Hand-over after the visit: AC servo motor, 60 mm flange, no holding brake

The customer is an automation brand that sells servo axes from its web shop to small machine builders. It needs a 400 W motor for its own drive, 50,000 a year. Most returns today are for damaged cables, wrong wiring and parcels that were dropped.

**Rating**
- 1.27 N m continuous at 3000 rpm, 3.8 N m peak, 6000 rpm at most.
- The drive gives 220 V three-phase, 2.5 A continuous and 8.2 A peak.
- The rating holds in 40 °C air, on a 250 x 250 x 6 mm aluminium plate.
- Detent torque with the power off: 0.04 N m at most.
- The drive reads absolute position within one turn, 17 bits, over one RS-485 pair at 5 V.

**Fit**
- Flange 60 x 60 mm, four M5 screws from behind on a 70 mm circle, pilot 50 h7 x 3 mm.
- Shaft 14 h6 x 30 mm, keyway 5 mm wide and 3 mm deep, M5 thread in the end.
- At most 105 mm behind the mounting face, and 55 mm from the shaft axis on the cable side.
- Motors stand side by side at 70 mm centres.
- At most 1.4 kg.

**Loads and surroundings**
- 180 N radial halfway along the shaft, with 90 N axial either way; 20,000 h at 3000 rpm.
- IP65 with the cables connected.
- Survives a 0.8 m drop in its carton.

**Cables and service**
- Both cables are 6.4 mm thick and leave toward the flange. One has three phases and earth, the other five signal conductors.
- The user can replace a cable without opening the motor, and cannot connect it wrongly. Earth makes first.
- A 50 N pull on a cable does no harm.
- The repair bench can change the position electronics without taking out the rotor.

The designer's answer:

**What the flange and the drive leave open**

1.27 N m at 3000 rpm (314 rad/s) is 399 W, so the rating is consistent. The flange, shaft and current are given. I choose what happens inside a 60 mm square and 105 mm of length.

The shaft load comes first. I put the front bearing's centre 9.5 mm behind the mounting face and the rear one's at 72 mm. The 180 N acts 15 mm in front of the face, so the front bearing carries 180 × 87 / 62.5 = 251 N and the rear one 71 N. Bending peaks at 180 × 24.5 = 4.4 N m, which is 13 MPa in a 15 mm seat. Tripled for notches, that is 40 MPa, against some 250 MPa that C45 bears in rotating bending, so C45 will do. Its thinnest steel is at the tip, under the keyway's floor: 1.5 mm over the M5 thread, and 0.5 mm at the mouth of the centre. Keyway and thread are the customer's sizes.

**Torque from a 56 mm stator**

The housing's flats leave room for a 56 mm stator with a 2.0 mm wall round it. I take a 34 mm bore, a 38.5 mm stack and a 33 mm rotor. At the rating the shear in the gap is 1.27 / (2π × 0.01675² × 0.038) = 19 kPa, and three times that at peak. That calls for NdFeB magnets on the rotor's surface and a well-filled slot.

A one-piece stator ring is the simple choice, but a needle must then wind it through the 2 mm slot mouths. A 2 mm lane for the needle, 6.9 mm deep, takes 14 of the slot's 48 mm². I split the ring into twelve segments, wind each in the open, then close and weld the ring. Each coil has 56 turns of 0.53 mm wire, so copper fills 2 × 56 × 0.22 = 25 mm², about half the slot. At 2.5 A the wire carries 11 A/mm², too much for coils standing in air. Filled epoxy therefore joins the coil ends to the housing.

Ten poles against twelve teeth give 60 detents a turn, 6° apart. I divide the magnets into two rows, staggered by 3°, so that the main detents of one row oppose those of the other. At 6000 rpm each 2.7 g magnet pulls outward with 0.0027 × 0.0152 × 628² = 16 N. Glue holds it, and a 0.1 mm glass tape secures it. That leaves 0.4 mm of running clearance.

My estimate, still to be tested, is 0.53 N m/A at the rating, so 2.5 A gives 1.3 N m. With the teeth saturating, 8.2 A gives about 3.9 N m. Losses of about 57 W through 0.92 K/W bring the housing to 92 °C; I expect 105 °C in the winding, against 155 °C for class F. A housing at 92 °C burns a hand, and rating and plate are given, so the encoder cover carries the hot-surface sign, a yellow triangle with 25 mm sides; on the rating label, a neighbour at 70 mm centres would hide it. The manual must ask for a guard where hands can reach the motor, and for a cool motor before a cable is changed.

The stator sheets are 0.35 mm thick because the field alternates at 500 Hz at top speed. The rotor's are 0.5 mm. At this volume both are stamped and stacked in progressive dies.

**Holding the shaft still for the encoder**

One bearing must locate the shaft and the other must float: over 62.5 mm and a 70 K rise, aluminium outgrows steel by about 0.04 mm. Locating at the front would put that movement, and more, into the encoder's gap. So the rear 6001 is clamped in the rear shield by a stamped steel retainer with three M2.5 screws, and the front 6002 slides against a wave washer. A 6202 would carry more, but at 35 mm it does not pass the 34 mm stator bore. The 6002, at 32 mm, goes in with the rotor.

The clamp also serves the parcel. If a drop gives 100 g, a rotor of about 0.34 kg pushes with 330 N, or 110 N for each retainer screw. The carton, not designed yet, must keep it to that.

For position I weigh an optical disc against a magnet facing an angle sensor. The disc must be kept clean, also on a repair bench. The magnet tolerates dust, so I take it. It is 8 mm across and sits in a brass holder on the shaft's end. The board lies 2.6 mm behind it, with the sensor (not in the model yet) in that gap, on a moulded carrier under a drawn steel can.

**Castings and seals**

Housing and rear shield are die-cast A380, machined at the seats. An extruded body with a separate front shield would add a joint between pilot and stator. In one casting, the pilot is turned last, located in the finished bores. The stator is shrunk in by 0.09 mm, and a dowel clocks it.

For IP65 there is a lip seal on a hardened track, an O-ring on the shield and one on the encoder cover. The shield's 1.5 mm cord is squeezed into 1.215 mm, or 19 %. Each socket has a 1 mm gasket above and below, in grooves 0.75 mm deep.

**Two plugs within 25 mm**

Fixed cables would bring the whole motor back for a cut sheath, so both cables plug in at the body. A circular M23 connector lying down has a 23 mm thread alone, in 25 mm of height. I draw low rectangular plugs instead, moulded in glass-filled PA6. The power plug stands 15 mm above the body and the encoder plug 19 mm. They are set 16 mm apart sideways, so the encoder cable passes the power plug's shell on its way forward.

Each plug's nose is an L, which enters one way only. The encoder shell's hollow is 10 mm wide and cannot go over the power socket's 13 mm shroud. The power plug's 11.1 mm nose cannot enter the encoder socket's 8.1 mm well. The earth pin is 1 mm longer than the phases. Its lug is screwed to a bare boss of the housing. The shrouds stand above all pins and guard them while a plug is off. A rubber bush seals each cable, and a collet with claws grips it.

Inside, three potted leads run from the power socket to a ring-shaped connection board on the winding. Five thin leads run from the encoder socket through a sleeve to a plug on the encoder board.

**Building and opening it**

1. Wind the segments, weld the ring and solder the connection board.
2. Heat the housing to 170 °C and slide the stator in along its dowel.
3. Fit the power socket, solder its leads from the open rear, pot, and lay in the wave washer.
4. Press the front bearing and the complete rear shield on the rotor, put this group in from behind, and press in the oil seal.
5. Fit the encoder socket, magnet, carrier, board and can; calibrate, store the zero, close the cover and screw on both plugs.

For repair, four cover screws, one plug and two carrier screws free the encoder. The rotor stays in. The zero must be stored again.

**Against the brief**

- Length: met, 93.1 of 105 mm, over the hot-surface sign. Height from the axis: met, 49 of 55 mm. Width: met, 60.1 mm over the label, for 70 mm centres.
- Flange, pilot and fixing screws: met, 60 mm square, 50 x 3 mm and M5 on 70 mm. The encoder's seat overhangs one corner recess, so that screw is laid in ahead of the seat. A 4 mm key passes under it with about 1 mm to spare.
- Shaft: keyway and thread met, diameter open. It is 14 mm for only 26.5 of its 30 mm, then widens to 14.95 mm for the seal. The buyer must agree to a hub that ends there, or track and seal go down to 14 mm.
- Mass: the design figure is 1.1 kg, and a sum piece by piece comes nearer 1.2 kg. Both are inside 1.4 kg; to be weighed.
- Rated torque and temperature: to be tested. Peak torque: to be tested, with only about 3 % in hand by my estimate. If it falls short, the motor needs a longer stack with fewer turns.
- 6000 rpm: to be tested. I expect 195 V between phases, close under the supply; the winding's drop under load comes on top and must be worked out.
- Detent torque and 17-bit position: to be tested.
- Shaft load: met for strength. Bearing fatigue at the front gives (5600 / 251)³ million turns, about 60,000 h. The rear bearing also takes the 90 N axial: 0.56 × 71 + 1.8 × 90 = 202 N against its 5100 N. The wave washer's preload adds to the 90 N: up to 60 N leaves over 20,000 h, so its force must be confirmed. The grease at 90 °C will set the real life, so 20,000 h is to be tested.
- IP65, carton drop and 50 N cable pull: to be tested.
- Cable size and direction, cable exchange, one-way plugs, earth first, encoder service: met. Run straight forward, the encoder cable passes about 1.5 mm from the screw head on one ear of the power plug, so it is bent aside to take that plug off.

Three weak spots remain. The live crimp barrels stand 1.15 mm from the housing's window, and the soldered coil ends 1.0 mm from its bore, so the resin there must have no voids. Since a void could make the housing live if the earth fails too, potted motors must be cut open before release, and then from each batch of resin, to show that the pour leaves none. Every motor must also pass a high-voltage test from phases to housing, but the usual 1.5 kV, 2.1 kV at its peak, does not find a void: 1 mm of air holds about 3 kV. The encoder board may reach about 105 °C, which is all that its small plug is rated for. Before release it needs a plug rated higher, or proof that it runs cooler. The power socket's fixing screws lie outside its gasket and rely on sealed threads; if these leak in the IP65 test, the holes must become blind.

design.py (build123d, millimetres) builds the pieces and their assembly, and ends with product, the parts list, where each made piece names the folder of its shop programs. Its other words: bodies: what moves as one, the first standing still; joins: how the copies of a body hold; joints: a tree, each at 0 in the pose drawn; cables: drawn only; order: each copy with the way it comes from, and how far; show: about six seconds of the product at work; stands: false if it is held, hung or bolted down; mounted: what a wall, door or bench holds; carries: the load of its use; yearly: how many are made in a year; spec: the ratings, loads, sizes and flows of such a product; drives: what moves each axis; tools: tool points with their payload. Part 1 of 3:

FILE: design.py
"""400 W AC servo motor with a 60 mm flange, without brake: 220 V, 1.27 N m, 3000 rpm, IP65.

The motor's pieces are built about their Z axis, which runs rearward from the flange face, with Y up.
The connectors are built upright on their seats, with their cables leaving toward -Y.
"""

from math import cos, radians, sin, sqrt, tan
from types import SimpleNamespace

from build123d import *


FLANGE, FLANGE_R, FLANGE_T, FLANGE_DRAFT = 60, 4, 5.3, 2
BOLT_CIRCLE, BOLT_HOLE = 70, 5.5
SPOT_FACE = 8.9  # flat seats for the heads of ISO 4762 M5 behind the flange
PILOT_D, PILOT_H, PILOT_RELIEF = 50, 3, (1.2, 0.1)
HUB_R, RIM_R, RIB_SINK = 18, 23, 0.6
POCKETS, POCKET_DEPTH, POCKET_RIB = 6, 2.6, 3.6
HALF = FLANGE / 2

# Body outline: a square with its corners recessed for the mounting screws
ARM_TIP, ARM_ROOT, ARM_R, RECESS_R = 20, 20.4, 3, 3.5
SEAM, LENGTH, SEAM_EDGE = 72, 93, 0.3
LEAD_IN = 0.5
BARB, BARB_L = 0.2, 0.5  # the barb by which a contact or pin bites into its plastic

# A hub clamps on it, or is drawn against its tip by the M5 screw, and stays 1 mm off the pilot.
SHAFT_D, SHAFT_OUT = 14, 30
KEY_W, KEY_DEPTH, KEY_FROM, KEY_TO = 5, 3, 1.7, 14
CENTRE_D, CENTRE_NECK, CENTRE_NECK_DEPTH, END_THREAD, END_DRILL = 7, 5.3, 3, 13, 17
SHAFT_ANGLE = -10
COLLAR_D, CORE_SEAT_D, NECK_D, SHAFT_END = 19, 16, 14.4, 75.7
CORE_KEY_W, CORE_KEY_H, KEY_PLAY, CORE_KEYWAY, GRIND_RELIEF = 3, 0.7, 0.04, (17.7, 60), (0.8, 0.2)

# Seal 15 x 26 x 5, front bearing 6002, rear bearing 6001, both shielded and with C3 clearance: bore, outside, width
SEAL, SEAL_Z, SEAL_GRIP = (15, 26, 5), -2.5, 0.2
TRACK_D, TRACK_END = 14.95, 3.5  # the seal's track, h11, which the front bearing passes without scoring it
FRONT_BEARING, FRONT_BEARING_Z = (15, 32, 9), 5
REAR_BEARING, REAR_BEARING_Z = (12, 28, 8), 68
WAVE_WASHER, WAVE_Z = (26, 31.5, 0.3), 3.5
LIP_D, SLIDE_PLAY, SEAT_GRIP = 22, 0.01, 0.005  # bearing seats H7 in the castings and k5 on the shaft
FLOOR_Z, BOSS_D, BOSS_Z, HOUSING_RIB_Z, CAST_BORE_D = 3.5, 37, 12.5, 10, 52.6
RELIEF_D, RELIEF_Z = 54.7, 12

# Stator: twelve segments with one coil each
TEETH, STATOR_D, STATOR_BORE, STACK_Z, STACK = 12, 56, 34, 17.5, 38.5
SHEET, SHRINK = 0.35, 0.09  # the housing's bore is this much under the stator; 0.05 of it is left at 95 degrees C
TOOTH_W, SHOE_X, SHOE_EDGE_X, YOKE_X, SLOT_GAP = 4.6, 18.1, 17.5, 25, 2
TONGUE_R, TONGUE_AT, WELD_GROOVE = 0.45, 26.75, 0.3
TAB, TAB_GRIP, TAB_X = (2.4, 1, 0.2), 0.02, (20, 24.5)  # half-sheared tabs along the flux, by which the sheets interlock
DOVETAIL_X, DOVETAIL_NECK_X, DOVETAIL_W, DOVETAIL_NECK = 26.5, 27.3, 2.7, 2.06  # behind each tooth, where little flux runs
PEG_H, PEG_PLAY, DOWEL, DOWEL_TIP = 1.5, 0.05, (2, 4), 27.35  # the dowel is m6, in a hole reamed H7
LINER_T, LINER_PROUD, COIL_GAP, WIRE_D = 0.2, 2.5, 0.42, 0.53
CAP_FLOOR, CAP_BEND, CAP_IN_X, CAP_IN_W, CAP_IN_H = 0.8, 0.7, 17.2, 8, 3.4
CAP_R, CAP_W, CAP_H, CAP_POST_W, CAP_POST_H = 27.2, 11.4, 4, 3, 5.2
PIN_D, PIN_X, PIN_Y, PIN_SUNK, PIN_L, PIN_WING = 0.8, 25.85, 3.1, 2.4, 5.2, 0.2
RING_BOARD_D, RING_BOARD_BORE, BOARD_T, RING_BOARD_HOLE = 54.4, 35, 1.2, 1
PHASE_PAD_R, PHASE_ANGLES = 22.3, (67, 97, 143)
POTTING_END, LEAD_Z, POWER_CORE, SIGNAL_CORE = 65, 63.9, 1.4, 0.7
LEAD_RUNS = ([(23, 77)], [], [(23.2, 115), (22.3, 130)])  # radius and angle of the phase leads on the board
TOOTH_PITCH, STACK_END, SHEETS = 360 / TEETH, STACK_Z + STACK, round(STACK / SHEET)
COIL_IN_X, COIL_OUT_X, COIL_CORE = SHOE_X + LINER_T, YOKE_X - LINER_T, (TOOTH_W + 2 * LINER_T, STACK + 2 * (CAP_FLOOR + LINER_T), CAP_BEND + LINER_T)
RING_BOARD_Z, HOUSING_BORE = STACK_END + CAP_POST_H, STATOR_D - SHRINK

# Rotor: ten poles in two staggered rows
POLES, CORE_D, ROTOR_L, MAGNET_T, MAGNET_EDGE, MAGNET_ARC, STAGGER = 10, 28, 38, 2.5, 1.5, 33, 3
CORE_RIB_W, CORE_RIB_H, TAPE_T, ROTOR_SHEET = 0.6, 0.5, 0.1, 0.5
CORE_DIMPLES, CORE_DIMPLE_R, CORE_DIMPLE, CORE_HOLE = 5, 10.2, (1.4, 0.3), 2.2
PLATE_D, PLATE_T, PRESS = 31, 2, 0.03
ROTOR_D, ROW_SHEETS = CORE_D + 2 * MAGNET_T, round(ROTOR_L / 2 / ROTOR_SHEET)
ROTOR_Z, ROTOR_END = STACK_Z + (STACK - ROTOR_L) / 2, STACK_END - (STACK - ROTOR_L) / 2

# Rear shield, bearing retainer and encoder cover
SHIELD_DRAFT, SHIELD_EDGE = 0.7, 1
TIE_X, TIE_Y, TIE_SEAT_Z, TIE_NOTCH_X, TIE_NOTCH_Y, TIE_L = 26.3, 16.5, 89.5, 22.4, 12.4, 25
SPIGOT_Z, SPIGOT_BORE, SPIGOT_PLAY = 67.5, 50, 0.03
CORD, GROOVE_W, GROOVE_DEPTH, SPIGOT_RING_Z = 1.5, 2, 1.2, 70
WEB_Z, CHAMBER_Z, CHAMBER_D, SHIELD_HUB_D, WEB_HOLE = 75, 78, 49, 34, 23
LOBE_POCKET_D, LOBE_POCKET_DEPTHS = 4.4, (17, 11.5)  # the shorter one under the encoder's seat
RETAINER_D, RETAINER_BORE, RETAINER_T, RETAINER_R, RETAINER_ANGLE = 42, 24, 2.5, 17.5, 45
HUB_FACE_Z, RETAINER_SCREW_SINK = REAR_BEARING_Z + 0.2, 0.5  # the bearing stands proud of the hub, so the retainer clamps it
RETAINER_PEG, PEG_HOLE_DEPTH, SHIELD_RIB_Z = (2.7, 1.4), 2, 72
COVER_D, COVER_Z, COVER_T, COVER_RIM, COVER_SCREW_R, COVER_BOSS_D, COVER_PLAY = 51, 89, 1.9, 3.4, 21.8, 5.6, 0.2
PRY_ANGLE, PRY_R, PRY_W, PRY_DEPTH, PRY_EAR = 117, 28, 5, 1.7, (27.2, 4, 0.9)  # two notches for a screwdriver, under ears of the cover

# Encoder
ENCODER_ANGLE, HOLDER_PLAY, GLUE_PLAY, CARRIER_PLAY, PLUG_GRIP = 225, 0.05, 0.05, 0.15, 0.08
HOLDER_AF, HOLDER_Z, HOLDER_COLLAR, HOLDER_END, SENSE_MAGNET = 14, REAR_BEARING_Z + REAR_BEARING[2], 1, 83, (8, 2.5)
STUD_L, STUD_PILOT_L, STUD_RELIEF = 10.5, 2.8, (4, 1.6)
CARRIER_D, CARRIER_H, CARRIER_WALL, CARRIER_PILOT_H, CARRIER_HOLE = 32.8, 7.6, 1.4, 1.4, 19
EAR_R, EAR_W, EAR_T = 20.6, 6.4, 2
BOARD_D, BOARD_SCREW_R, BOARD_HOLE = 32, 13, 2.4
BOARD_PEG_R, BOARD_PEG, BOARD_PEG_HOLE = 14, 1.5, 1.55
CAN_BORE, CAN_H, CAN_T, CAN_TOP_R, CAN_FOOT_R, CAN_RIM_R = 33, 9.4, 0.5, 1.5, 1, 18.3
HEADER_X, HEADER, HEADER_PITCH, PLUG_H = 10.6, (4.5, 7.8, 1.4), 1.2, 1.55
CAN_WINDOW_X, CAN_WINDOW = 8.2, (11.4, 9.6, 1.5)

# Connectors, both
GLAND_Z, CABLE_D = 7.7, 6.4
SPOUT_D, SPOUT_PITCH, SPOUT_L, SPOUT_BORE, CABLE_WAY, SHEATH_IN = 11, 0.75, 3.8, 8.2, 7, 2.6
BUSH_Z, BUSH_L, BUSH_BORE, COLLET_Z, NUT_GAP, NUT_THREAD = 0.8, 2.4, 6.2, 3, 0.3, 4
COLLET_L, COLLET_RING, COLLET_CONE, COLLET_BITE, CLAWS, CLAW_SLIT = 3.9, 0.9, (1.5, 0.5), 0.35, 6, 0.8
NUT_L, NUT_AF, NUT_D, NUT_ROUND_L, NUT_RIB_R, NUT_RIB_W, NUT_HOLE, NUT_MOUTH = 7, 12.2, 13.2, 5.2, 6.9, 2.4, 7, 7.8
MOULD_DRAFT, SCREW_HOLE, WASHERS_T, NAME_FIELD = 1, 2.3, 0.9, (8.4, 1.8, 0.3)
GASKET_T, GASKET_GROOVE, GASKET_W, GASKET_HUG, GROOVE_SIDE = 1, 0.75, 1.1, 0.1, 0.55  # a gasket is stretched 2 % round its groove's inner wall
WELL_PLAY, WELL_DRAFT, SHROUD_T, MOUTH, INSERT_PLAY, INSERT_FLOOR = 0.1, 0.6, 0.85, 0.3, 0.05, 0.8
TAIL_BOSS_H, WELL_FLOOR, PIN_PLAY, CATCH = 1.4, 1, 0.1, (3.2, 0.6, 1.1)

# Power connector
POWER_X, POWER_Z = -1.5, 58.6
POWER_BASE, POWER_BASE_R, POWER_BASE_EDGE, POWER_SCREWS, POWER_SCREW_SEAT = (29, 20, 3.3), 3.2, 0.5, (23.6, 14.6), 2.5
POWER_SHELL_W, POWER_SHELL_H, POWER_WALL, POWER_NECK_W, POWER_NECK_Y = 16.8, 15, 1.4, 12, -10.1
POWER_SIDE = [(-9.3, 3.3), (8.2, 3.3), (8, 11.4), (5.4, 15), (-7.6, 15), (-7.7, 11.4), (-9.2, 7)]
POWER_EAR_X, POWER_EAR_TIP, POWER_EAR_ROOT, POWER_EAR_TOP = 11.8, (14.3, 1.5), (8, 5.2), 6.1
POWER_GASKET, POWER_BOSS, POWER_WINDOW, THREAD_INSERT = (16.6, 16.2), (11.6, 4), (11.9, 4.3), (2, 3, 3)
# Three phases in a row, 3 mm clear of each other, and the earth before them: an L that goes in one way only
PHASES, POWER_PITCH, POWER_ROW_Y, EARTH_Y = 3, 4, 4.2, -0.3
EARTH_LEAD, EARTH_CORE_Z, EARTH_TOP = 1, 10.2, 11  # the earth pin is longer: it makes first and breaks last
EARTH_AT, EARTH_BOSS, EARTH_HOLE, LUG, DOWEL_AT = (2.8, -2.5), 6.4, 6.8, (6, 1.6, 0.5), (POWER_X, -5.3)

# Encoder connector
SIGNAL_X, SIGNAL_Z, SEAT_TOP, SEAT_UNDER, SEAT_BLEND = 14.5, 86.5, 34.2, 28.2, 0.8
SIGNAL_BASE, SIGNAL_BASE_R, SIGNAL_BASE_EDGE, SIGNAL_SCREWS, SIGNAL_FLANGE_TOP = (21, 11, 2.7), 2, 0.2, (16.6, 6.6), 5.4
SIGNAL_SHELL_W, SIGNAL_SHELL_H, SIGNAL_WALL, SIGNAL_NECK_W, SIGNAL_NECK_Y = 12.4, 14.8, 1.2, 11.2, -5.7
SIGNAL_WAIST_Y, SIGNAL_REAR_Y, SIGNAL_CORNER, SIDE_WINDOW = (-2.4, -0.6), 4.6, 1.2, (1.6, 3.4, 1.1)
SIGNAL_GASKET, SIGNAL_BOSS, SIGNAL_FIX_X, SIGNAL_FIX_HEAD = (12.6, 8.4), (8.1, 2.4), 8.8, (2.8, 0.8)
SIGNAL_WAYS, SIGNAL_PITCH, SIGNAL_ROW_Y, SLEEVE_T = 5, 1.5, 0.5, 0.25
SIGNAL_WINDOW = [(0, -4.2, 5.2, -2.8, 1.95), (6, -3.4, 4.95, -2.55, 1.1), (19, -2.85, 4.4, -2, 0.55)]  # depth, and its extent across and along the seat

LABEL, LABEL_Z = (56, 32, 0.1), 37.3
HOT_SIGN = (25, 1, 0.1)  # side, corner radius, thickness

TAP_DRILL = {1.6: 1.25, 2: 1.6, 2.5: 2.05, 3: 2.5, 5: 4.2}
CLEARANCE = {1.6: 1.8, 2.5: 2.9, 3: 3.4}
SUNK_HEAD, COUNTERSINK_D = {2.5: 5.6}, 6
TIE_THREAD, TIE_DRILL = 9, 10.5
COVER_THREAD, COVER_DRILL = 7, 8.2
SEAT_THREAD, SEAT_DRILL = 4.4, 5.1
FIX_THREAD, FIX_DRILL = 4.1, 4.8
UP = (Align.CENTER, Align.CENTER, Align.MIN)
DOWN = (Align.CENTER, Align.CENTER, Align.MAX)


def polar(radius, angle):
    return radius * cos(radians(angle)), radius * sin(radians(angle))


def slope(angle):
    return tan(radians(angle))


def grid(across, along, x=0, y=0):
    return [(x + i * across / 2, y + j * along / 2) for i in (-1, 1) for j in (-1, 1)]


def row(ways, pitch, y):
    return [((k - (ways - 1) / 2) * pitch, y) for k in range(ways)]


TIES, LOBES = grid(2 * TIE_X, 2 * TIE_Y), grid(2 * TIE_Y, 2 * TIE_X)
BOLTS = [polar(BOLT_CIRCLE / 2, 45 + 90 * k) for k in range(4)]
COVER_SCREWS = [polar(COVER_SCREW_R, 90 * k) for k in range(4)]
RETAINER_SCREWS = [polar(RETAINER_R, RETAINER_ANGLE + 120 * k) for k in range(3)]
CARRIER_SCREWS = [polar(EAR_R, ENCODER_ANGLE + side) for side in (90, 270)]
BOARD_SCREWS = [polar(BOARD_SCREW_R, 60 + 120 * k) for k in range(3)]
POWER_EARS = [(-POWER_EAR_X, 0), (POWER_EAR_X, 0)]
RETAINER_PEGS = [polar(RETAINER_R, RETAINER_ANGLE + side) for side in (60, -60)]
BOARD_PEGS = [(0, -BOARD_PEG_R), (0, BOARD_PEG_R)]
CORE_DIMPLE_PLACES = [polar(CORE_DIMPLE_R, 90 + (k + 0.25) * 360 / CORE_DIMPLES) for k in range(CORE_DIMPLES)]
SIGNAL_FIXINGS = [(-SIGNAL_FIX_X, 0), (SIGNAL_FIX_X, 0)]
EARTH_CONTACT = (-POWER_PITCH, EARTH_Y)
# The inside of each connector. room: width, front and rear of the shell's hollow; nose: the insert's row of contacts;
# key: width and front end of its one-sided leg; then heights above the seat
POWER_MATE = SimpleNamespace(contacts=row(PHASES, POWER_PITCH, POWER_ROW_Y), row_y=POWER_ROW_Y, pin=1, barrel=1.6, room=(13.6, -6.6, 6.8), nose=(11.1, 2.9), key=(3.1, EARTH_Y - 1.5),
                             floor=POWER_BASE[2], nose_z=4, pin_top=7.2, shroud=9.2, head_z=9.4, key_top=EARTH_TOP, core_z=11.8, top=12.7, ceiling=POWER_SHELL_H - POWER_WALL)
SIGNAL_MATE = SimpleNamespace(contacts=row(SIGNAL_WAYS, SIGNAL_PITCH, SIGNAL_ROW_Y), row_y=SIGNAL_ROW_Y, pin=0.5, barrel=0.9, room=(10, -3, 2.8), nose=(7.9, 2.2), key=(1.9, -1.6),
                              floor=SIGNAL_BASE[2], nose_z=2.9, pin_top=5.6, shroud=6.8, head_z=7, key_top=7.8, core_z=9.2, top=10.4, ceiling=SIGNAL_SHELL_H - SIGNAL_WALL)
POWER_SEAT = Plane((POWER_X, HALF, POWER_Z), x_dir=(-1, 0, 0), z_dir=(0, 1, 0))
SIGNAL_SEAT = Plane((SIGNAL_X, SEAT_TOP, SIGNAL_Z), x_dir=(-1, 0, 0), z_dir=(0, 1, 0))


def turned(points):
    """A body of revolution about Z, from its (radius, z) corners."""
    with BuildPart() as body:
        with BuildSketch(Plane.XZ):
            Polygon(*points, align=None)
        revolve(axis=Axis.Z)
    return body.part


def barb(d, z):
    """The (radius, z) corners of a barb on a pin that goes in downward."""
    return [(d / 2, z - BARB_L), ((d + BARB) / 2, z), (d / 2, z)]


def tapped(d, thread, drill):
    """A blind tapped hole from z = 0 down: the thread, the tap drill and its 118 degree point."""
    r = TAP_DRILL[d] / 2
    return turned([(0, 0), (d / 2, 0), (d / 2, -thread), (r, -thread), (r, -drill), (0, -drill - r / slope(59))])


def countersunk(d, depth, sink=0):
    """A clearance hole from z = 0 down, with the 90 degree seat of an ISO 10642 head, which lies flush or by sink deeper."""
    apex, r, tool = SUNK_HEAD[d] / 2 + sink, CLEARANCE[d] / 2, COUNTERSINK_D / 2
    mouth = [(tool, 0), (tool, tool - apex)] if sink else [(apex, 0)]
    return turned([(0, 0), *mouth, (r, r - apex), (r, -depth), (0, -depth)])


def body_outline(inset=0):
    """The section of housing and rear shield."""
    half, tip, root = HALF - inset, ARM_TIP - inset, ARM_ROOT - inset
    corners = [Vector(p).rotate(Axis.Z, 90 * k) for k in range(4) for p in ((half, tip), (root, root), (tip, half))]
    with BuildSketch() as outline:
        Polygon(*corners, align=None)
        fillet(outline.vertices().sort_by_distance((0, 0))[:4], RECESS_R + inset)
        fillet(outline.vertices().sort_by_distance((0, 0))[-8:], ARM_R - inset)
    return outline.sketch


# ---------------------------------------------------------------- castings


def housing_outside():
    """Flange and body."""
    corner = FLANGE / sqrt(2)
    with BuildPart() as outside:
        with BuildSketch():
            RectangleRounded(FLANGE, FLANGE, FLANGE_R)
        extrude(amount=2 * FLANGE_T)
        add(turned([(0, 0), (corner, 0), (corner, FLANGE_T), (0, FLANGE_T + corner * slope(FLANGE_DRAFT))]), mode=Mode.INTERSECT)
        extrude(body_outline(), amount=SEAM - SEAM_EDGE)
        loft([Pos(Z=SEAM - SEAM_EDGE) * body_outline(), Pos(Z=SEAM) * body_outline(SEAM_EDGE)], ruled=True)
    return outside.part


def earth_boss(high=POWER_BASE[2]):
    """It rises through the power socket; its face is milled, and stays free of paint."""
    with BuildPart() as boss:
        with Locations(POWER_SEAT.location * Pos(*EARTH_AT)):
            Cone(EARTH_BOSS / 2, EARTH_BOSS / 2 - high * slope(3.5), high, align=UP)
    return boss.part


def pilot_pockets():
    """The ring-shaped recess in the pilot, and its six pockets."""
    lean = RIB_SINK * slope(8)
    with BuildPart() as pockets:
        add(turned([(HUB_R, -PILOT_H), (RIM_R, -PILOT_H), (RIM_R - lean, RIB_SINK - PILOT_H), (HUB_R + lean, RIB_SINK - PILOT_H)]))
        with BuildSketch(Plane.XY.offset(RIB_SINK - PILOT_H)) as mouths:
            Circle(RIM_R - 2 * lean)
            Circle(HUB_R + 2 * lean, mode=Mode.SUBTRACT)
            with PolarLocations(RIM_R, POCKETS):
                Rectangle(RIM_R, POCKET_RIB, mode=Mode.SUBTRACT)
            fillet(mouths.vertices(), 1.2)
        extrude(amount=POCKET_DEPTH - RIB_SINK, taper=8)
        fillet(pockets.edges().group_by(Axis.Z)[-1], 0.6)
    return pockets.part


def housing_room(top=SEAM):
    """The cast inside of the housing, round the bearing boss and its ribs."""
    wall, boss = CAST_BORE_D / 2, BOSS_D / 2
    with BuildPart() as room:
        with BuildSketch(Plane.XZ) as section:
            Polygon((0, BOSS_Z), (boss, BOSS_Z), (boss + 0.5, FLOOR_Z), (wall, FLOOR_Z), (wall + (top - FLOOR_Z) * slope(1.1), top), (0, top), align=None)
            fillet(section.vertices().group_by(Axis.Y)[0], 1.5)
        revolve(axis=Axis.Z)
        with BuildSketch(Plane.XY.offset(FLOOR_Z)):
            with PolarLocations((wall + boss) / 2, POCKETS):
                Rectangle(wall - boss + 4, 3)
        extrude(amount=HOUSING_RIB_Z - FLOOR_Z, taper=3.5, mode=Mode.SUBTRACT)
    return room.part


def power_window():
    """The way of the leads under the power socket."""
    with BuildPart() as window:
        with BuildSketch(POWER_SEAT):
            with Locations((0, POWER_ROW_Y)):
                RectangleRounded(*POWER_WINDOW, 2)
        extrude(amount=-5)
    return window.part


def make_housing():
    pilot, seal, lip, seat, bore = PILOT_D / 2, SEAL[1] / 2, LIP_D / 2, (FRONT_BEARING[1] + SLIDE_PLAY) / 2, HOUSING_BORE / 2
    with BuildPart() as housing:
        add(housing_outside())
        add(turned([(0, -PILOT_H), (pilot - 0.3, -PILOT_H), (pilot, 0.3 - PILOT_H), (pilot, 0), (0, 0)]))
        add(turned([(pilot, 0), (pilot, PILOT_RELIEF[1]), (pilot + PILOT_RELIEF[0] / 2, PILOT_RELIEF[1]), (pilot + PILOT_RELIEF[0], 0)]), mode=Mode.SUBTRACT)
        add(earth_boss())
        add(pilot_pockets(), mode=Mode.SUBTRACT)
        add(housing_room(), mode=Mode.SUBTRACT)
        # seal seat, lip and bearing seat
        add(turned([(0, -PILOT_H), (seal + 0.3, -PILOT_H), (seal, 0.3 - PILOT_H), (seal, SEAL_Z + SEAL[2]), (lip, SEAL_Z + SEAL[2]), (lip, WAVE_Z), (seat, WAVE_Z),
                    (seat, BOSS_Z - LEAD_IN), (seat + LEAD_IN, BOSS_Z), (0, BOSS_Z)]), mode=Mode.SUBTRACT)
        # stator seat with its shoulder
        add(turned([(RELIEF_D / 2 - 3, RELIEF_Z), (RELIEF_D / 2, RELIEF_Z), (RELIEF_D / 2, STACK_Z), (bore, STACK_Z), (bore, SEAM - 1), (bore + 0.35, SEAM), (RELIEF_D / 2 - 3, SEAM)]), mode=Mode.SUBTRACT)
        with Locations(*BOLTS):
            Cylinder(BOLT_HOLE / 2, 2 * FLANGE_T, align=UP, mode=Mode.SUBTRACT)
        with Locations(*[(x, y, FLANGE_T) for x, y in BOLTS]):
            Cylinder(SPOT_FACE / 2, 2, align=UP, mode=Mode.SUBTRACT)
        with Locations(*[(x, y, SEAM) for x, y in TIES]):
            add(tapped(3, TIE_THREAD, TIE_DRILL), mode=Mode.SUBTRACT)
        add(power_window(), mode=Mode.SUBTRACT)
        with BuildSketch(POWER_SEAT):
            with Locations(*grid(*POWER_SCREWS)):
                Circle(1)
        extrude(amount=-8, mode=Mode.SUBTRACT)
        with BuildSketch(POWER_SEAT):  # earth screw, and the dowel that clocks the stator
            with Locations(EARTH_AT):
                Circle(1.5)
            with Locations(DOWEL_AT):
                Circle(DOWEL[0] / 2)
        extrude(amount=5, both=True, mode=Mode.SUBTRACT)
    return housing.part


def shield_outside():
    """The shield's body with the notches for its screws and the encoder's raised seat."""
    foot, grow = SEAM + SEAM_EDGE, (SEAT_TOP - SEAT_UNDER) * slope(2)
    with BuildPart() as outside:
        extrude(Pos(Z=foot) * body_outline(), amount=LENGTH - foot, taper=SHIELD_DRAFT)
        with BuildSketch(Plane.XY.offset(TIE_SEAT_Z)):
            with Locations(*grid(2 * (TIE_NOTCH_X + 8), 2 * (TIE_NOTCH_Y + 8))):
                RectangleRounded(16, 16, 3.5)
        extrude(amount=LENGTH - TIE_SEAT_Z, taper=-4, mode=Mode.SUBTRACT)
        fillet(outside.edges().group_by(Axis.Z)[-1], SHIELD_EDGE)
        loft([Pos(Z=SEAM) * body_outline(SEAM_EDGE), Pos(Z=foot) * body_outline()], ruled=True)
        with BuildSketch(SIGNAL_SEAT.offset(SEAT_UNDER - SEAT_TOP)):
            RectangleRounded(SIGNAL_BASE[0] + 2 * grow, SIGNAL_BASE[1] + 2 * grow, SIGNAL_BASE_R + grow)
        extrude(amount=SEAT_TOP - SEAT_UNDER, taper=2)
        fillet(outside.edges().sort_by_distance((SIGNAL_X - SIGNAL_BASE[0] / 2, HALF, SIGNAL_Z))[0], SEAT_BLEND)
    return outside.part


def shield_chamber(top=LENGTH):
    """The cast encoder chamber, with four bosses for the cover."""
    with BuildPart() as chamber:
        with BuildSketch(Plane.XZ) as section:
            Polygon((0, CHAMBER_Z), (CHAMBER_D / 2, CHAMBER_Z), (CHAMBER_D / 2 + (top - CHAMBER_Z) * slope(2.5), top), (0, top), align=None)
            fillet(section.vertices().group_by(Axis.Y)[0].sort_by(Axis.X)[-1], 0.8)
        revolve(axis=Axis.Z)
        with BuildSketch(Plane.XY.offset(COVER_Z)):
            with PolarLocations(COVER_SCREW_R + 3, 4):
                SlotCenterToCenter(6, COVER_BOSS_D)
        extrude(amount=CHAMBER_Z - COVER_Z, taper=-2, mode=Mode.SUBTRACT)
    return chamber.part


def shield_hollow(face=HUB_FACE_Z):
    """The cast room between spigot and bearing hub, with ribs and screw bosses."""
    wall, hub = SPIGOT_BORE / 2, SHIELD_HUB_D / 2
    lean = (WEB_Z - SPIGOT_Z) * slope(3.5)
    with BuildPart() as hollow:
        with BuildSketch(Plane.XZ) as section:
            Polygon((0, SPIGOT_Z), (wall - 0.5 + lean, SPIGOT_Z), (wall - 0.5, WEB_Z), (hub + 0.4, WEB_Z), (hub, face), (0, face), align=None)
            fillet(section.vertices().group_by(Axis.Y)[-1], 1)
        revolve(axis=Axis.Z)
        with BuildSketch(Plane.XY.offset(face)):
            with Locations(*RETAINER_SCREWS, *RETAINER_PEGS):
                Circle(3)
        extrude(amount=WEB_Z - face, taper=-3, mode=Mode.SUBTRACT)
        with BuildSketch(Plane.XY.offset(SHIELD_RIB_Z)):
            with PolarLocations(wall - 4, 3, RETAINER_ANGLE + 60):
                Rectangle(12, 2.4)
        extrude(amount=WEB_Z - SHIELD_RIB_Z, taper=-4, mode=Mode.SUBTRACT)
        with BuildSketch(Plane.XY.offset(WEB_Z - 2)):
            with PolarLocations(EAR_R, 2, ENCODER_ANGLE + 90):
                Rectangle(12, 5.6)
        extrude(amount=2, taper=-5, mode=Mode.SUBTRACT)
    return hollow.part


def lobe_pockets():
    """Cored pockets in the joint face, which keep the four lobes without a screw from being lumps."""
    with BuildPart() as pockets:
        for x, y in LOBES:
            deep = LOBE_POCKET_DEPTHS[x > 0 and y > 0]
            with Locations((x, y, SEAM - 1)):
                Cone(LOBE_POCKET_D / 2, LOBE_POCKET_D / 2 - deep * slope(2.5), deep, align=UP)
    return pockets.part


def signal_window(inset=0):
    """The cored way of the encoder's leads, from the seat down into the chamber; it leans away from the shield's side and from the cover's ledge."""
    with BuildPart() as window:
        for deep, left, right, front, rear in SIGNAL_WINDOW:
            with BuildSketch(SIGNAL_SEAT.offset(-deep)):
                with Locations(((left + right) / 2, (front + rear) / 2)):
                    RectangleRounded(right - left - 2 * inset, rear - front - 2 * inset, 1 - inset)
        loft(ruled=True)
    return window.part


def pry_notches():
    """Their floors stay behind the cover's O-ring, and end in a ramp that leads it in."""
    floor, ramp = LENGTH - PRY_DEPTH, COVER_D / 2 + 0.4
    with BuildPart() as notches:
        with BuildSketch(Plane.XY.offset(LENGTH)):
            SlotCenterToCenter(2 * PRY_R, PRY_W, rotation=PRY_ANGLE)
        extrude(amount=-PRY_DEPTH - 1, taper=6)
        add(turned([(0, floor - 0.9), (ramp - 0.9, floor - 0.9), (ramp, floor), (FLANGE, floor), (FLANGE, LENGTH), (0, LENGTH)]), mode=Mode.INTERSECT)
    return notches.part


def make_rear_shield():
    spigot, seat, cover = (HOUSING_BORE - SPIGOT_PLAY) / 2, (REAR_BEARING[1] + SLIDE_PLAY) / 2, COVER_D / 2
    shoulder, near, far = REAR_BEARING_Z + REAR_BEARING[2], SPIGOT_RING_Z - GROOVE_W / 2, SPIGOT_RING_Z + GROOVE_W / 2
    with BuildPart() as shield:
        add(shield_outside())
        # spigot with its O-ring groove
        add(turned([(0, SPIGOT_Z), (spigot - LEAD_IN, SPIGOT_Z), (spigot, SPIGOT_Z + LEAD_IN), (spigot, near), (spigot - GROOVE_DEPTH, near), (spigot - GROOVE_DEPTH, far), (spigot, far), (spigot, SEAM), (0, SEAM)]))
        add(shield_hollow(), mode=Mode.SUBTRACT)
        add(shield_chamber(), mode=Mode.SUBTRACT)
        # bearing seat and the carrier's pilot bore
        add(turned([(0, HUB_FACE_Z), (seat + LEAD_IN, HUB_FACE_Z), (seat, HUB_FACE_Z + LEAD_IN), (seat, shoulder), (WEB_HOLE / 2, shoulder), (WEB_HOLE / 2, CHAMBER_Z), (0, CHAMBER_Z)]), mode=Mode.SUBTRACT)
        # seat of the cover
        add(turned([(0, COVER_Z), (cover, COVER_Z), (cover, LENGTH - 0.6), (cover + 0.2, LENGTH), (0, LENGTH)]), mode=Mode.SUBTRACT)
        with Locations(*[(x, y, SEAM) for x, y in TIES]):
            Cylinder(CLEARANCE[3] / 2, TIE_SEAT_Z - SEAM, align=UP, mode=Mode.SUBTRACT)
        with Locations(*[(x, y, CHAMBER_Z) for x, y in RETAINER_SCREWS]):
            add(countersunk(2.5, CHAMBER_Z - REAR_BEARING_Z, RETAINER_SCREW_SINK), mode=Mode.SUBTRACT)
        with Locations(*[(x, y, CHAMBER_Z) for x, y in CARRIER_SCREWS]):
            Cylinder(1.25, CHAMBER_Z - SEAM, align=DOWN, mode=Mode.SUBTRACT)
        with Locations(*[(x, y, HUB_FACE_Z) for x, y in RETAINER_PEGS]):
            r = CLEARANCE[2.5] / 2
            add(turned([(0, 0), (r, 0), (r, PEG_HOLE_DEPTH), (0, PEG_HOLE_DEPTH + r / slope(59))]), mode=Mode.SUBTRACT)
        with Locations(*[(x, y, COVER_Z) for x, y in COVER_SCREWS]):
            add(tapped(2.5, COVER_THREAD, COVER_DRILL), mode=Mode.SUBTRACT)
        with Locations(*[SIGNAL_SEAT.location * Pos(x, y) for x, y in grid(*SIGNAL_SCREWS)]):
            add(tapped(2, SEAT_THREAD, SEAT_DRILL), mode=Mode.SUBTRACT)
        with Locations(*[SIGNAL_SEAT.location * Pos(x, y) for x, y in SIGNAL_FIXINGS]):
            add(tapped(1.6, FIX_THREAD, FIX_DRILL), mode=Mode.SUBTRACT)
        add(signal_window(), mode=Mode.SUBTRACT)
        add(pry_notches(), mode=Mode.SUBTRACT)
        add(lobe_pockets(), mode=Mode.SUBTRACT)
    return shield.part


def cover_recess():
    """The hollow in the cover's inner face, with pads for four screws."""
    depth = LENGTH - COVER_Z - COVER_T
    with BuildPart() as recess:
        Cone(COVER_D / 2 - COVER_RIM, COVER_D / 2 - COVER_RIM - depth * slope(7), depth, align=UP)
        with Locations(*COVER_SCREWS):
            Cone(COVER_BOSS_D / 2, COVER_BOSS_D / 2 + depth * slope(7), depth, align=UP, mode=Mode.SUBTRACT)
    return recess.part


def make_encoder_cover():
    """The O-ring lies round its spigot, between its flange and the shield's ledge."""
    r, spigot, high = (COVER_D - COVER_PLAY) / 2, COVER_D / 2 - GROOVE_DEPTH, LENGTH - COVER_Z
    with BuildPart() as cover:
        add(turned([(0, 0), (spigot - 0.3, 0), (spigot, 0.3), (spigot, high - COVER_T), (r, high - COVER_T), (r, high), (0, high)]))
        with BuildSketch(Plane.XY.offset(high - PRY_EAR[2])):
            RectangleRounded(2 * PRY_EAR[0], PRY_EAR[1], 1, rotation=PRY_ANGLE)
        extrude(amount=PRY_EAR[2])
        add(cover_recess(), mode=Mode.SUBTRACT)
        with Locations(*[(x, y, high) for x, y in COVER_SCREWS]):
            add(countersunk(2.5, high), mode=Mode.SUBTRACT)
    return cover.part


# ---------------------------------------------------------------- stator


def slot_edge(x, gap):
    """How far a segment's outline may reach sideways at x, leaving a gap to its neighbour."""
    return x * slope(TOOTH_PITCH / 2) - gap / 2


def stator_outline():
    """One tooth with its shoe, and its share of the yoke with tongue and groove."""
    shoe = [(SHOE_EDGE_X - 2, slot_edge(SHOE_EDGE_X - 2, SLOT_GAP)), (SHOE_EDGE_X, slot_edge(SHOE_EDGE_X, SLOT_GAP)), (SHOE_X, TOOTH_W / 2)]
    side = [*shoe, (YOKE_X, TOOTH_W / 2), (YOKE_X, slot_edge(YOKE_X, 0)), (HALF, slot_edge(HALF, 0))]
    with BuildSketch() as outline:
        Polygon(*[(x, -y) for x, y in side], *side[::-1], align=None)
        Circle(STATOR_D / 2, mode=Mode.INTERSECT)
        Circle(STATOR_BORE / 2, mode=Mode.SUBTRACT)
        with Locations(polar(TONGUE_AT, TOOTH_PITCH / 2)):
            Circle(TONGUE_R - 0.02)
        with Locations(polar(TONGUE_AT, -TOOTH_PITCH / 2)):
            Circle(TONGUE_R, mode=Mode.SUBTRACT)
        with PolarLocations(STATOR_D / 2, 2, -TOOTH_PITCH / 2, 2 * TOOTH_PITCH):  # a vee keeps the ring's seams below its outside
            RegularPolygon(WELD_GROOVE, 4, mode=Mode.SUBTRACT)
    return outline.sketch


def dovetail(play=0):
    """The groove in a segment's back: the winding machine grips it, and it takes the end caps' pegs and the housing's dowel."""
    side = [(DOVETAIL_X + play, DOVETAIL_W / 2 - 1.5 * play), (DOVETAIL_NECK_X, DOVETAIL_NECK / 2 - play), (HALF, DOVETAIL_NECK / 2 - play)]
    with BuildSketch() as outline:
        Polygon(*[(x, -y) for x, y in side], *side[::-1], align=None)
    return outline.sketch


def make_stator_lamination():
    long, wide, high = TAB
    with BuildPart() as lamination:
        with BuildSketch():
            add(stator_outline())
            add(dovetail(), mode=Mode.SUBTRACT)
        extrude(amount=SHEET)
        for z, across, mode in ((SHEET, wide, Mode.ADD), (0, wide - TAB_GRIP, Mode.SUBTRACT)):
            with BuildSketch(Plane.XZ):
                with Locations(*[(x, z) for x in TAB_X]):
                    Trapezoid(long, high, 45, align=(Align.CENTER, Align.MIN))
            extrude(amount=across / 2, both=True, mode=mode)
    return lamination.part


def make_end_cap():
    with BuildPart() as cap:
        with BuildSketch(Plane.YZ.offset(CAP_IN_X + 0.5)) as bridge:
            Rectangle(TOOTH_W, CAP_FLOOR, align=(Align.CENTER, Align.MIN))
            fillet(bridge.vertices().group_by(Axis.Y)[-1], CAP_BEND)
        extrude(amount=YOKE_X - CAP_IN_X)
        with BuildSketch():  # inner flange
            with Locations(((CAP_IN_X + SHOE_X) / 2, 0)):
                RectangleRounded(SHOE_X - CAP_IN_X, CAP_IN_W, 0.3)
        extrude(amount=CAP_IN_H, taper=MOULD_DRAFT)
        for width, high in ((CAP_W, CAP_H), (CAP_POST_W, CAP_POST_H)):  # outer wall, and the post that carries the board
            with BuildSketch():
                with Locations((YOKE_X, 0)):
                    Rectangle(HALF, width, align=(Align.MIN, Align.CENTER))
                Circle(CAP_R, mode=Mode.INTERSECT)
            extrude(amount=high, taper=MOULD_DRAFT)
        with BuildSketch():  # peg
            add(dovetail(PEG_PLAY))
            Circle(CAP_R, mode=Mode.INTERSECT)
        extrude(amount=-PEG_H, taper=MOULD_DRAFT)
        with Locations(*[(x, 0) for x in TAB_X]):  # room for the last sheet's tabs
            Box(TAB[0] + 0.2, TAB[1] + 0.3, TAB[2] + 0.05, align=UP, mode=Mode.SUBTRACT)
        with Locations((PIN_X, PIN_Y, CAP_H), (PIN_X, -PIN_Y, CAP_H)):
            Cylinder(PIN_D / 2, PIN_SUNK, align=DOWN, mode=Mode.SUBTRACT)
    return cap.part


def half_slot(inner, outer, gap):
    """The section between the tooth's middle and the slot's."""
    with BuildSketch() as section:
        Polygon((inner, 0), (outer, 0), (outer, slot_edge(outer, gap)), (inner, slot_edge(inner, gap)), align=None)
    return section.sketch


def make_slot_liner():
    """It stands 2.5 mm beyond the iron at both ends, where its cuffs fold over the caps' bridges.

    After winding, its two flaps are folded over the coil, so that two layers lie between the phases.
    """
    wide, long, corner = COIL_CORE
    with BuildPart() as liner:  # the lapping flaps and cuffs are drawn as one wall
        extrude(half_slot(SHOE_X, YOKE_X, 0), amount=STACK / 2 + LINER_PROUD, both=True)
        with BuildSketch(Plane.YZ.offset(COIL_IN_X)):
            Rectangle(FLANGE, FLANGE)
            RectangleRounded(wide, long, corner, mode=Mode.SUBTRACT)
        room = extrude(amount=COIL_OUT_X - COIL_IN_X, mode=Mode.PRIVATE) & extrude(half_slot(SHOE_X, YOKE_X, COIL_GAP), amount=STACK, both=True, mode=Mode.PRIVATE)
        add(room, mode=Mode.SUBTRACT)
        with BuildSketch(Plane.YZ):
            RectangleRounded(TOOTH_W, long - 2 * LINER_T, CAP_BEND)
        extrude(amount=HALF, mode=Mode.SUBTRACT)
    return liner.part


def make_coil():
    # The room that 56 turns take, in even layers, as one body
    wide, long, corner = COIL_CORE
    wrap_z, build = STACK / 2 + CAP_H, slot_edge(COIL_OUT_X, COIL_GAP) - wide / 2
    with BuildPart() as wedge:
        with BuildSketch():
            RectangleRounded(wide + 2 * build, long + 2 * build, corner + build)
        extrude(amount=COIL_OUT_X - COIL_IN_X, taper=TOOTH_PITCH / 2)
    with BuildPart() as coil:
        with Locations(Plane((COIL_OUT_X, 0, 0), x_dir=(0, 1, 0), z_dir=(-1, 0, 0))):
            add(wedge.part)
        with BuildSketch(Plane.YZ):
            RectangleRounded(wide, long, corner)
        extrude(amount=HALF, mode=Mode.SUBTRACT)
        for y in (-PIN_Y, PIN_Y):  # the wire's two ends, wrapped round their pins
            with Locations((PIN_X - 1.3, y, wrap_z + WIRE_D * 0.7)):
                Cylinder(WIRE_D / 2, 1.4, rotation=(0, 90, 0))
            with Locations((PIN_X, y, wrap_z)):
                Cylinder(PIN_D / 2 + WIRE_D, 2 * WIRE_D, align=UP)
                Cylinder(PIN_D / 2, 2 * WIRE_D, align=UP, mode=Mode.SUBTRACT)
    return coil.part


def make_terminal_pin():
    """Its barbs are two swaged wings, which bite along the end cap's wall and spare its thin sides."""
    with BuildPart() as pin:
        add(turned([(0, 0), (PIN_D / 2, 0), *barb(PIN_D, PIN_SUNK / 2), (PIN_D / 2, PIN_L), (0, PIN_L)]))
        Box(PIN_WING, 2 * PIN_D, PIN_L, align=UP, mode=Mode.INTERSECT)
        Cylinder(PIN_D / 2, PIN_L, align=UP)
    return pin.part


PIN_PLACES = [tuple(Vector(PIN_X, y).rotate(Axis.Z, k * TOOTH_PITCH))[:2] for k in range(TEETH) for y in (-PIN_Y, PIN_Y)]
PHASE_PADS = [polar(PHASE_PAD_R, angle) for angle in PHASE_ANGLES]
ENDS = [Location(), Rot(X=180)]


def make_connection_board():
    with BuildPart() as board:
        with BuildSketch():
            Circle(RING_BOARD_D / 2)
            Circle(RING_BOARD_BORE / 2, mode=Mode.SUBTRACT)
            with Locations(*PIN_PLACES, *PHASE_PADS):
                Circle(RING_BOARD_HOLE / 2, mode=Mode.SUBTRACT)
        extrude(amount=BOARD_T)
    return board.part


def phase_lead_points(k):
    """A phase lead, from its pin down through the window and across the board to its pad."""
    x, (pad_x, pad_y), row_z = POWER_X - POWER_MATE.contacts[k][0], PHASE_PADS[k], POWER_Z + POWER_ROW_Y
    across = [(x, HALF - TAIL_BOSS_H, row_z), (x, 27.3, row_z + 0.6), (x + (pad_x - x) * 0.08, 25.6, LEAD_Z)]
    return [*across, *[(*polar(*place), LEAD_Z) for place in LEAD_RUNS[k]], (pad_x, pad_y, RING_BOARD_Z + BOARD_T + POWER_CORE / 2)]


def make_potting():
    """Poured under vacuum into the housing, round a mandrel.

    It keys on the housing's ribs, leads the coil ends' heat to the wall, and buries the board, its pins and the three leads.
    It also fills the window up to the power socket's boss, so that no air lies between the live crimp barrels and the housing.
    """
    middle, bore, boss, lean = STACK_Z + STACK / 2, STATOR_BORE / 2, BOSS_D / 2, cos(radians(TOOTH_PITCH / 2))
    with BuildPart() as sector:
        with BuildSketch(Plane.XZ):
            with Locations((0, -middle)):
                Polygon((boss + 0.1, RELIEF_Z), (RELIEF_D / 2, RELIEF_Z), (RELIEF_D / 2, STACK_Z), (bore, STACK_Z), (bore, BOSS_Z), (boss + 0.1, BOSS_Z), align=None)
                Polygon((bore, STACK_END), (HOUSING_BORE / 2, STACK_END), (HOUSING_BORE / 2, RING_BOARD_Z), (bore, RING_BOARD_Z), align=None)
        revolve(axis=Axis.Z, revolution_arc=TOOTH_PITCH)
        with BuildSketch():  # the lined slot
            Polygon(*[polar(x, angle) for x, angle in ((SHOE_X - 0.1, 0), (YOKE_X + 0.1, 0), ((YOKE_X + 0.1) / lean, TOOTH_PITCH / 2), (YOKE_X + 0.1, TOOTH_PITCH),
                                                       (SHOE_X - 0.1, TOOTH_PITCH), ((SHOE_X - 0.1) / lean, TOOTH_PITCH / 2))], align=None)
        extrude(amount=STACK / 2 + LINER_PROUD, both=True, mode=Mode.SUBTRACT)
        with Locations(Rot(Z=0), Rot(Z=TOOTH_PITCH)):
            with Locations(*[end * Pos(Z=STACK / 2) for end in ENDS]):
                add(make_end_cap(), mode=Mode.SUBTRACT)
            add(make_coil(), mode=Mode.SUBTRACT)
            with Locations(*[(PIN_X, y, STACK / 2 + CAP_H - PIN_SUNK) for y in (-PIN_Y, PIN_Y)]):
                add(make_terminal_pin(), mode=Mode.SUBTRACT)
    with BuildPart() as cap:
        add(power_window())
        split(bisect_by=POWER_SEAT.offset(-TAIL_BOSS_H), keep=Keep.BOTTOM)
        Cylinder(HOUSING_BORE / 2, SEAM, align=UP, mode=Mode.SUBTRACT)
        with Locations(*[POWER_SEAT.location * Pos(x, y, -TAIL_BOSS_H) for x, y in POWER_MATE.contacts]):
            Cylinder(POWER_CORE / 2, POWER_CORE / 4, align=DOWN, mode=Mode.SUBTRACT)
        with Locations((0, 0, RING_BOARD_Z)):
            add(ring(STATOR_BORE, HOUSING_BORE, POTTING_END - RING_BOARD_Z))
            add(ring(RING_BOARD_BORE, RING_BOARD_D, BOARD_T), mode=Mode.SUBTRACT)
        with Locations(*[(x, y, STACK_END + CAP_H - PIN_SUNK) for x, y in PIN_PLACES]):
            Cylinder(PIN_D / 2, PIN_L, align=UP, mode=Mode.SUBTRACT)
        for k in range(PHASES):
            with BuildLine() as run:
                Spline(*phase_lead_points(k))
            with BuildSketch(Plane(run.line @ 0, z_dir=run.line % 0)):
                Circle(POWER_CORE / 2 + 0.05)
            sweep(path=run.line, mode=Mode.SUBTRACT)
    with BuildPart() as potting:
        add(housing_room())
        split(bisect_by=Plane.XY.offset(RELIEF_Z), keep=Keep.BOTTOM)
        with Locations((0, 0, middle)), PolarLocations(0, TEETH):
            add(sector.solids().sort_by(SortBy.VOLUME)[-2:])
        with BuildSketch(Plane.XY.offset(STACK_Z)):
            with PolarLocations(bore + 0.8, TEETH, TOOTH_PITCH / 2):
                Rectangle(1.4, SLOT_GAP - 0.1)
        extrude(amount=STACK)
        add(cap.part)
    return potting.part


# ---------------------------------------------------------------- rotor


FRONT_SEAT_D, REAR_SEAT_D = FRONT_BEARING[0] + SEAT_GRIP, REAR_BEARING[0] + SEAT_GRIP
RELIEFS = [(FRONT_BEARING[0], FRONT_BEARING_Z + FRONT_BEARING[2] - GRIND_RELIEF[0]), (REAR_BEARING[0], REAR_BEARING_Z)]
MAGNET_PLACES = [Pos(Z=half * ROTOR_L / 2) * Rot(Z=90 + (0.5 - half) * STAGGER + k * 360 / POLES) for half in (0, 1) for k in range(POLES)]

def shaft_profile():
    """The shaft's outside as (radius, z) corners, from the tip to the rear end."""
    out, front, collar, core, neck, rear = SHAFT_D / 2, FRONT_SEAT_D / 2, COLLAR_D / 2, CORE_SEAT_D / 2, NECK_D / 2, REAR_SEAT_D / 2
    abutment, plate, seat_end = FRONT_BEARING_Z + FRONT_BEARING[2], ROTOR_Z - PLATE_T, ROTOR_END + PLATE_T + 1
    return [(out - LEAD_IN, -SHAFT_OUT), (out, LEAD_IN - SHAFT_OUT), (out, -PILOT_H - 0.5), (TRACK_D / 2, -PILOT_H + 0.4), (TRACK_D / 2, TRACK_END),
            (front, TRACK_END + 1), (front, abutment), (collar, abutment), (collar, plate), (core, plate),
            (core, seat_end - 0.5), (neck, seat_end + 1), (neck, REAR_BEARING_Z), (rear, REAR_BEARING_Z), (rear, SHAFT_END - LEAD_IN), (rear - LEAD_IN, SHAFT_END)]


def make_shaft():
    cone = (CENTRE_D - CENTRE_NECK) / 2 / slope(30)
    with BuildPart() as shaft:
        add(turned([(0, -SHAFT_OUT), *shaft_profile(), (0, SHAFT_END)]))
        for d, z in RELIEFS:
            with Locations((0, 0, z)):
                add(ring(d - 2 * GRIND_RELIEF[1], d + 1, GRIND_RELIEF[0]), mode=Mode.SUBTRACT)
        with Locations(Location((0, 0, -SHAFT_OUT), (180, 0, 0)), Pos(Z=SHAFT_END)):  # the rear one takes the magnet's holder
            add(tapped(5, END_THREAD, END_DRILL), mode=Mode.SUBTRACT)
            add(turned([(0, 0), (CENTRE_D / 2, 0), (CENTRE_NECK / 2, -cone), (CENTRE_NECK / 2, -CENTRE_NECK_DEPTH), (0, -CENTRE_NECK_DEPTH - CENTRE_NECK / 2 / slope(59))]), mode=Mode.SUBTRACT)
        with BuildSketch(Plane.ZX.offset(SHAFT_D / 2 - KEY_DEPTH)):
            with Locations(((KEY_FROM + KEY_TO) / 2 - SHAFT_OUT, 0)):
                SlotCenterToCenter(KEY_TO - KEY_FROM, KEY_W)
        extrude(amount=KEY_DEPTH, mode=Mode.SUBTRACT)
        with BuildSketch(Plane.ZX.offset(NECK_D / 2)):  # keyway of the core
            with Locations((sum(CORE_KEYWAY) / 2, 0)):
                SlotCenterToCenter(CORE_KEYWAY[1] - CORE_KEYWAY[0], CORE_KEY_W + KEY_PLAY)
        extrude(amount=1, mode=Mode.SUBTRACT)
    return shaft.part


def make_rotor_lamination():
    """Its key lies half the stagger off a pole, so the second row is the first turned over; between the rows, the dimples of each stand in the holes of the other."""
    with BuildPart() as lamination:
        with BuildSketch():
            Circle(CORE_D / 2)
            with PolarLocations(CORE_D / 2, POLES, 90 + STAGGER / 2 + 180 / POLES):
                Rectangle(2 * CORE_RIB_H, CORE_RIB_W)
            Circle((CORE_SEAT_D + GLUE_PLAY) / 2, mode=Mode.SUBTRACT)
            with Locations((0, CORE_SEAT_D / 2)):
                Rectangle(CORE_KEY_W, 2 * CORE_KEY_H)
            with Locations(*[(-x, y) for x, y in CORE_DIMPLE_PLACES]):
                Circle(CORE_HOLE / 2, mode=Mode.SUBTRACT)
        extrude(amount=ROTOR_SHEET / 2, both=True)
        with Locations(*[(x, y, ROTOR_SHEET / 2) for x, y in CORE_DIMPLE_PLACES]):
            Cylinder(CORE_DIMPLE[0] / 2, CORE_DIMPLE[1], align=UP)
        with Locations(*[(x, y, -ROTOR_SHEET / 2) for x, y in CORE_DIMPLE_PLACES]):
            Cylinder((CORE_DIMPLE[0] - TAB_GRIP) / 2, CORE_DIMPLE[1], align=UP, mode=Mode.SUBTRACT)
    return lamination.part


def make_rotor_magnet():
    seat, half = CORE_D / 2, MAGNET_ARC / 2
    with BuildPart() as magnet:
        with BuildSketch():
            with BuildLine():
                ThreePointArc(polar(seat, -half), (seat, 0), polar(seat, half))
                Line(polar(seat, half), polar(seat + MAGNET_EDGE, half))
                ThreePointArc(polar(seat + MAGNET_EDGE, half), (seat + MAGNET_T, 0), polar(seat + MAGNET_EDGE, -half))
                Line(polar(seat + MAGNET_EDGE, -half), polar(seat, -half))
            make_face()
        extrude(amount=ROTOR_L / 2)
    return magnet.part


def ring(bore, outside, high):
    with BuildPart() as part:
        with BuildSketch():
            Circle(outside / 2)
            Circle(bore / 2, mode=Mode.SUBTRACT)
        extrude(amount=high)
    return part.part


def make_magnet_binding():
    """Glass tape, whose resin fills the valleys between the crowns."""
    with BuildPart() as binding:
        add(ring(ROTOR_D - 1, ROTOR_D + 2 * TAPE_T, ROTOR_L))
        with Locations(*MAGNET_PLACES):
            add(make_rotor_magnet(), mode=Mode.SUBTRACT)
    return binding.part


def make_balance_plate():
    return ring(CORE_SEAT_D - PRESS, PLATE_D, PLATE_T)


def make_retainer():
    """Two half-sheared pegs centre and clock it on the shield."""
    peg, high = RETAINER_PEG
    with BuildPart() as retainer:
        add(ring(RETAINER_BORE, RETAINER_D, RETAINER_T))
        with Locations(*RETAINER_SCREWS):
            Hole(1.25)
        with Locations(*[(x, y, RETAINER_T) for x, y in RETAINER_PEGS]):
            Cylinder(peg / 2, high, align=UP)
        with Locations(*RETAINER_PEGS):
            Cylinder(peg / 2, high, align=UP, mode=Mode.SUBTRACT)
    return retainer.part


# ---------------------------------------------------------------- encoder


def make_magnet_holder():
    """A hexagon with an M5 stud: it centres in the shaft's end, and its collar clamps the rear bearing's inner ring."""
    pilot, relief, pocket = (CENTRE_NECK - HOLDER_PLAY) / 2, STUD_RELIEF[0] / 2, (SENSE_MAGNET[0] + GLUE_PLAY) / 2
    tip, neck, floor = HOLDER_Z - STUD_L, HOLDER_Z - STUD_PILOT_L, HOLDER_END - SENSE_MAGNET[1]
    with BuildPart() as holder:
        with BuildSketch(Plane.XY.offset(HOLDER_END)):
            RegularPolygon(HOLDER_AF / 2, 6, major_radius=False)
        extrude(amount=HOLDER_Z + HOLDER_COLLAR - HOLDER_END)
        add(turned([(0, tip), (2.5 - LEAD_IN, tip), (2.5, tip + LEAD_IN), (2.5, neck - STUD_RELIEF[1]), (relief, neck - STUD_RELIEF[1]), (relief, neck), (pilot, neck), (pilot, HOLDER_Z),
                    (HOLDER_AF / 2 - 0.1, HOLDER_Z), (HOLDER_AF / 2 - 0.1, floor), (0, floor)]))
        add(turned([(0, floor), (pocket, floor), (pocket, HOLDER_END - 0.3), (pocket + 0.3, HOLDER_END), (0, HOLDER_END)]), mode=Mode.SUBTRACT)
    return holder.part


def make_encoder_magnet():
    """Magnetised across its diameter."""
    with BuildPart() as magnet:
        Cylinder(SENSE_MAGNET[0] / 2, SENSE_MAGNET[1], align=UP)
        chamfer(magnet.edges().filter_by(GeomType.CIRCLE), 0.2)
    return magnet.part


def ear_outline(radius):
    """A disc with the two ears by which carrier and can are screwed down."""
    with BuildSketch() as outline:
        SlotCenterToCenter(2 * EAR_R, EAR_W, rotation=90)
        Circle(radius)
        fillet(outline.vertices().filter_by(lambda v: 1 < abs(v.Y) < EAR_R - 1), 1)
    return outline.sketch


def make_encoder_carrier():
    with BuildPart() as carrier:
        extrude(ear_outline(CARRIER_D / 2), amount=EAR_T)
        with BuildSketch():
            Circle(CARRIER_D / 2)
        extrude(amount=CARRIER_H, taper=MOULD_DRAFT)
        with BuildSketch(Plane.XY.offset(CARRIER_H)):
            Circle(CARRIER_D / 2 - CARRIER_WALL)
            with PolarLocations(BOARD_SCREW_R + 2, 3, 60):
                SlotCenterToCenter(4, 4.6, mode=Mode.SUBTRACT)
            with PolarLocations(BOARD_PEG_R + 2, 2, 90):
                SlotCenterToCenter(4, 2.2, mode=Mode.SUBTRACT)
        extrude(amount=CARRIER_WALL - CARRIER_H, taper=MOULD_DRAFT, mode=Mode.SUBTRACT)
        with BuildSketch():  # pilot
            Circle((WEB_HOLE - CARRIER_PLAY) / 2)
        extrude(amount=-CARRIER_PILOT_H, taper=MOULD_DRAFT)
        Hole(CARRIER_HOLE / 2)
        with Locations(*[(x, y, CARRIER_H) for x, y in BOARD_PEGS]):  # two pegs centre the board
            add(turned([(0, 0), (BOARD_PEG / 2, 0), (BOARD_PEG / 2, BOARD_T), (BOARD_PEG / 2 - 0.3, BOARD_T + 0.5), (0, BOARD_T + 0.5)]))
        with Locations((0, EAR_R), (0, -EAR_R)):
            Hole(CLEARANCE[2.5] / 2)
        with Locations(*[(x, y, CARRIER_H) for x, y in BOARD_SCREWS]):
            Cylinder(0.875, CARRIER_H - 1.2, align=DOWN, mode=Mode.SUBTRACT)
    return carrier.part


def make_encoder_board():
    with BuildPart() as board:
        Cylinder(BOARD_D / 2, BOARD_T, align=UP)
        with Locations(*BOARD_SCREWS):
            Hole(BOARD_HOLE / 2)
        with Locations(*BOARD_PEGS):
            Hole(BOARD_PEG_HOLE / 2)
    return board.part


def can_form(outer, reach):
    """All that lies under the can's inner or outer face, out to reach."""
    t = CAN_T if outer else 0
    wall, top = CAN_BORE / 2 + t, CAN_H - CAN_T + t
    with BuildPart() as form:
        with BuildSketch(Plane.XZ) as section:
            Polygon((0, -5), (reach, -5), (reach, t), (wall, t), (wall, top), (0, top), align=None)
            fillet(section.vertices().sort_by_distance((wall, top))[0], CAN_TOP_R + t)
            fillet(section.vertices().sort_by_distance((wall, t))[0], CAN_FOOT_R + CAN_T - t)
        revolve(axis=Axis.Z)
    return form.part


def make_encoder_can():
    with BuildPart() as can:
        add(can_form(True, HALF))
        add(can_form(False, HALF), mode=Mode.SUBTRACT)
        extrude(ear_outline(CAN_RIM_R), amount=CAN_H, mode=Mode.INTERSECT)
        with Locations((0, EAR_R), (0, -EAR_R)):
            Hole(CLEARANCE[2.5] / 2)
        with BuildSketch():  # window over the plug, with its burr inside
            with Locations((CAN_WINDOW_X, 0)):
                RectangleRounded(*CAN_WINDOW)
        extrude(amount=CAN_H, mode=Mode.SUBTRACT)
    return can.part


def make_encoder_header():
    """Molex Pico-EZmate, five ways: the plug is pressed in from above, and its leads leave toward -X."""
    deep, wide, high = HEADER
    with BuildPart() as header:
        Box(deep, wide, high, align=UP)
        with Locations((-0.7, 0, 0.25)):
            Box(deep, wide - 1.2, high, align=UP, mode=Mode.SUBTRACT)
    return header.part


def make_lead_plug():
    deep, wide, _ = HEADER
    with BuildPart() as plug:
        with Locations((-0.35, 0, 0.25)):
            Box(deep - 0.7, wide - 1.2 + PLUG_GRIP, PLUG_H - 0.25, align=UP)
    return plug.part


# ---------------------------------------------------------------- connectors


def frame(size, outside=0, inside=0):
    """The outline of a gasket; with both its walls moved outward, that of its groove."""
    with BuildSketch() as outline:
        RectangleRounded(size[0] + 2 * outside, size[1] + 2 * outside, 2 + outside)
        RectangleRounded(size[0] - 2 * (GASKET_W - inside), size[1] - 2 * (GASKET_W - inside), 2 - GASKET_W + inside, mode=Mode.SUBTRACT)
    return outline.sketch


def gasket(size):
    with BuildPart() as seal:
        extrude(frame(size), amount=GASKET_T)
        fillet(seal.edges().filter_by(Axis.Z, reverse=True), 0.4)
    return seal.part


def make_power_gasket():
    return gasket(POWER_GASKET)


def make_signal_gasket():
    return gasket(SIGNAL_GASKET)


def nose_outline(mate, z, grow=0):
    """The section of a plug's nose at height z: the row of contacts, with a leg on one side as its key."""
    (wide, deep), (leg, leg_y) = mate.nose, mate.key
    left, right, rear, front = -wide / 2 - grow, wide / 2 + grow, mate.row_y + deep / 2 + grow, mate.row_y - deep / 2 - grow
    notch = Vector(leg - wide / 2 + grow, front)
    with BuildSketch(Plane.XY.offset(z)) as outline:
        Polygon((left, leg_y - grow), (notch.X, leg_y - grow), notch, (right, front), (right, rear), (left, rear), align=None)
        fillet(outline.vertices().sort_by_distance(notch)[1:], 0.6 + min(grow, 0.3))
    return outline.sketch


def nose_form(mate, *levels):
    """A body through the nose's section, grown at each (height, amount)."""
    with BuildPart() as form:
        loft([nose_outline(mate, z, grow) for z, grow in levels], ruled=True)
    return form.part
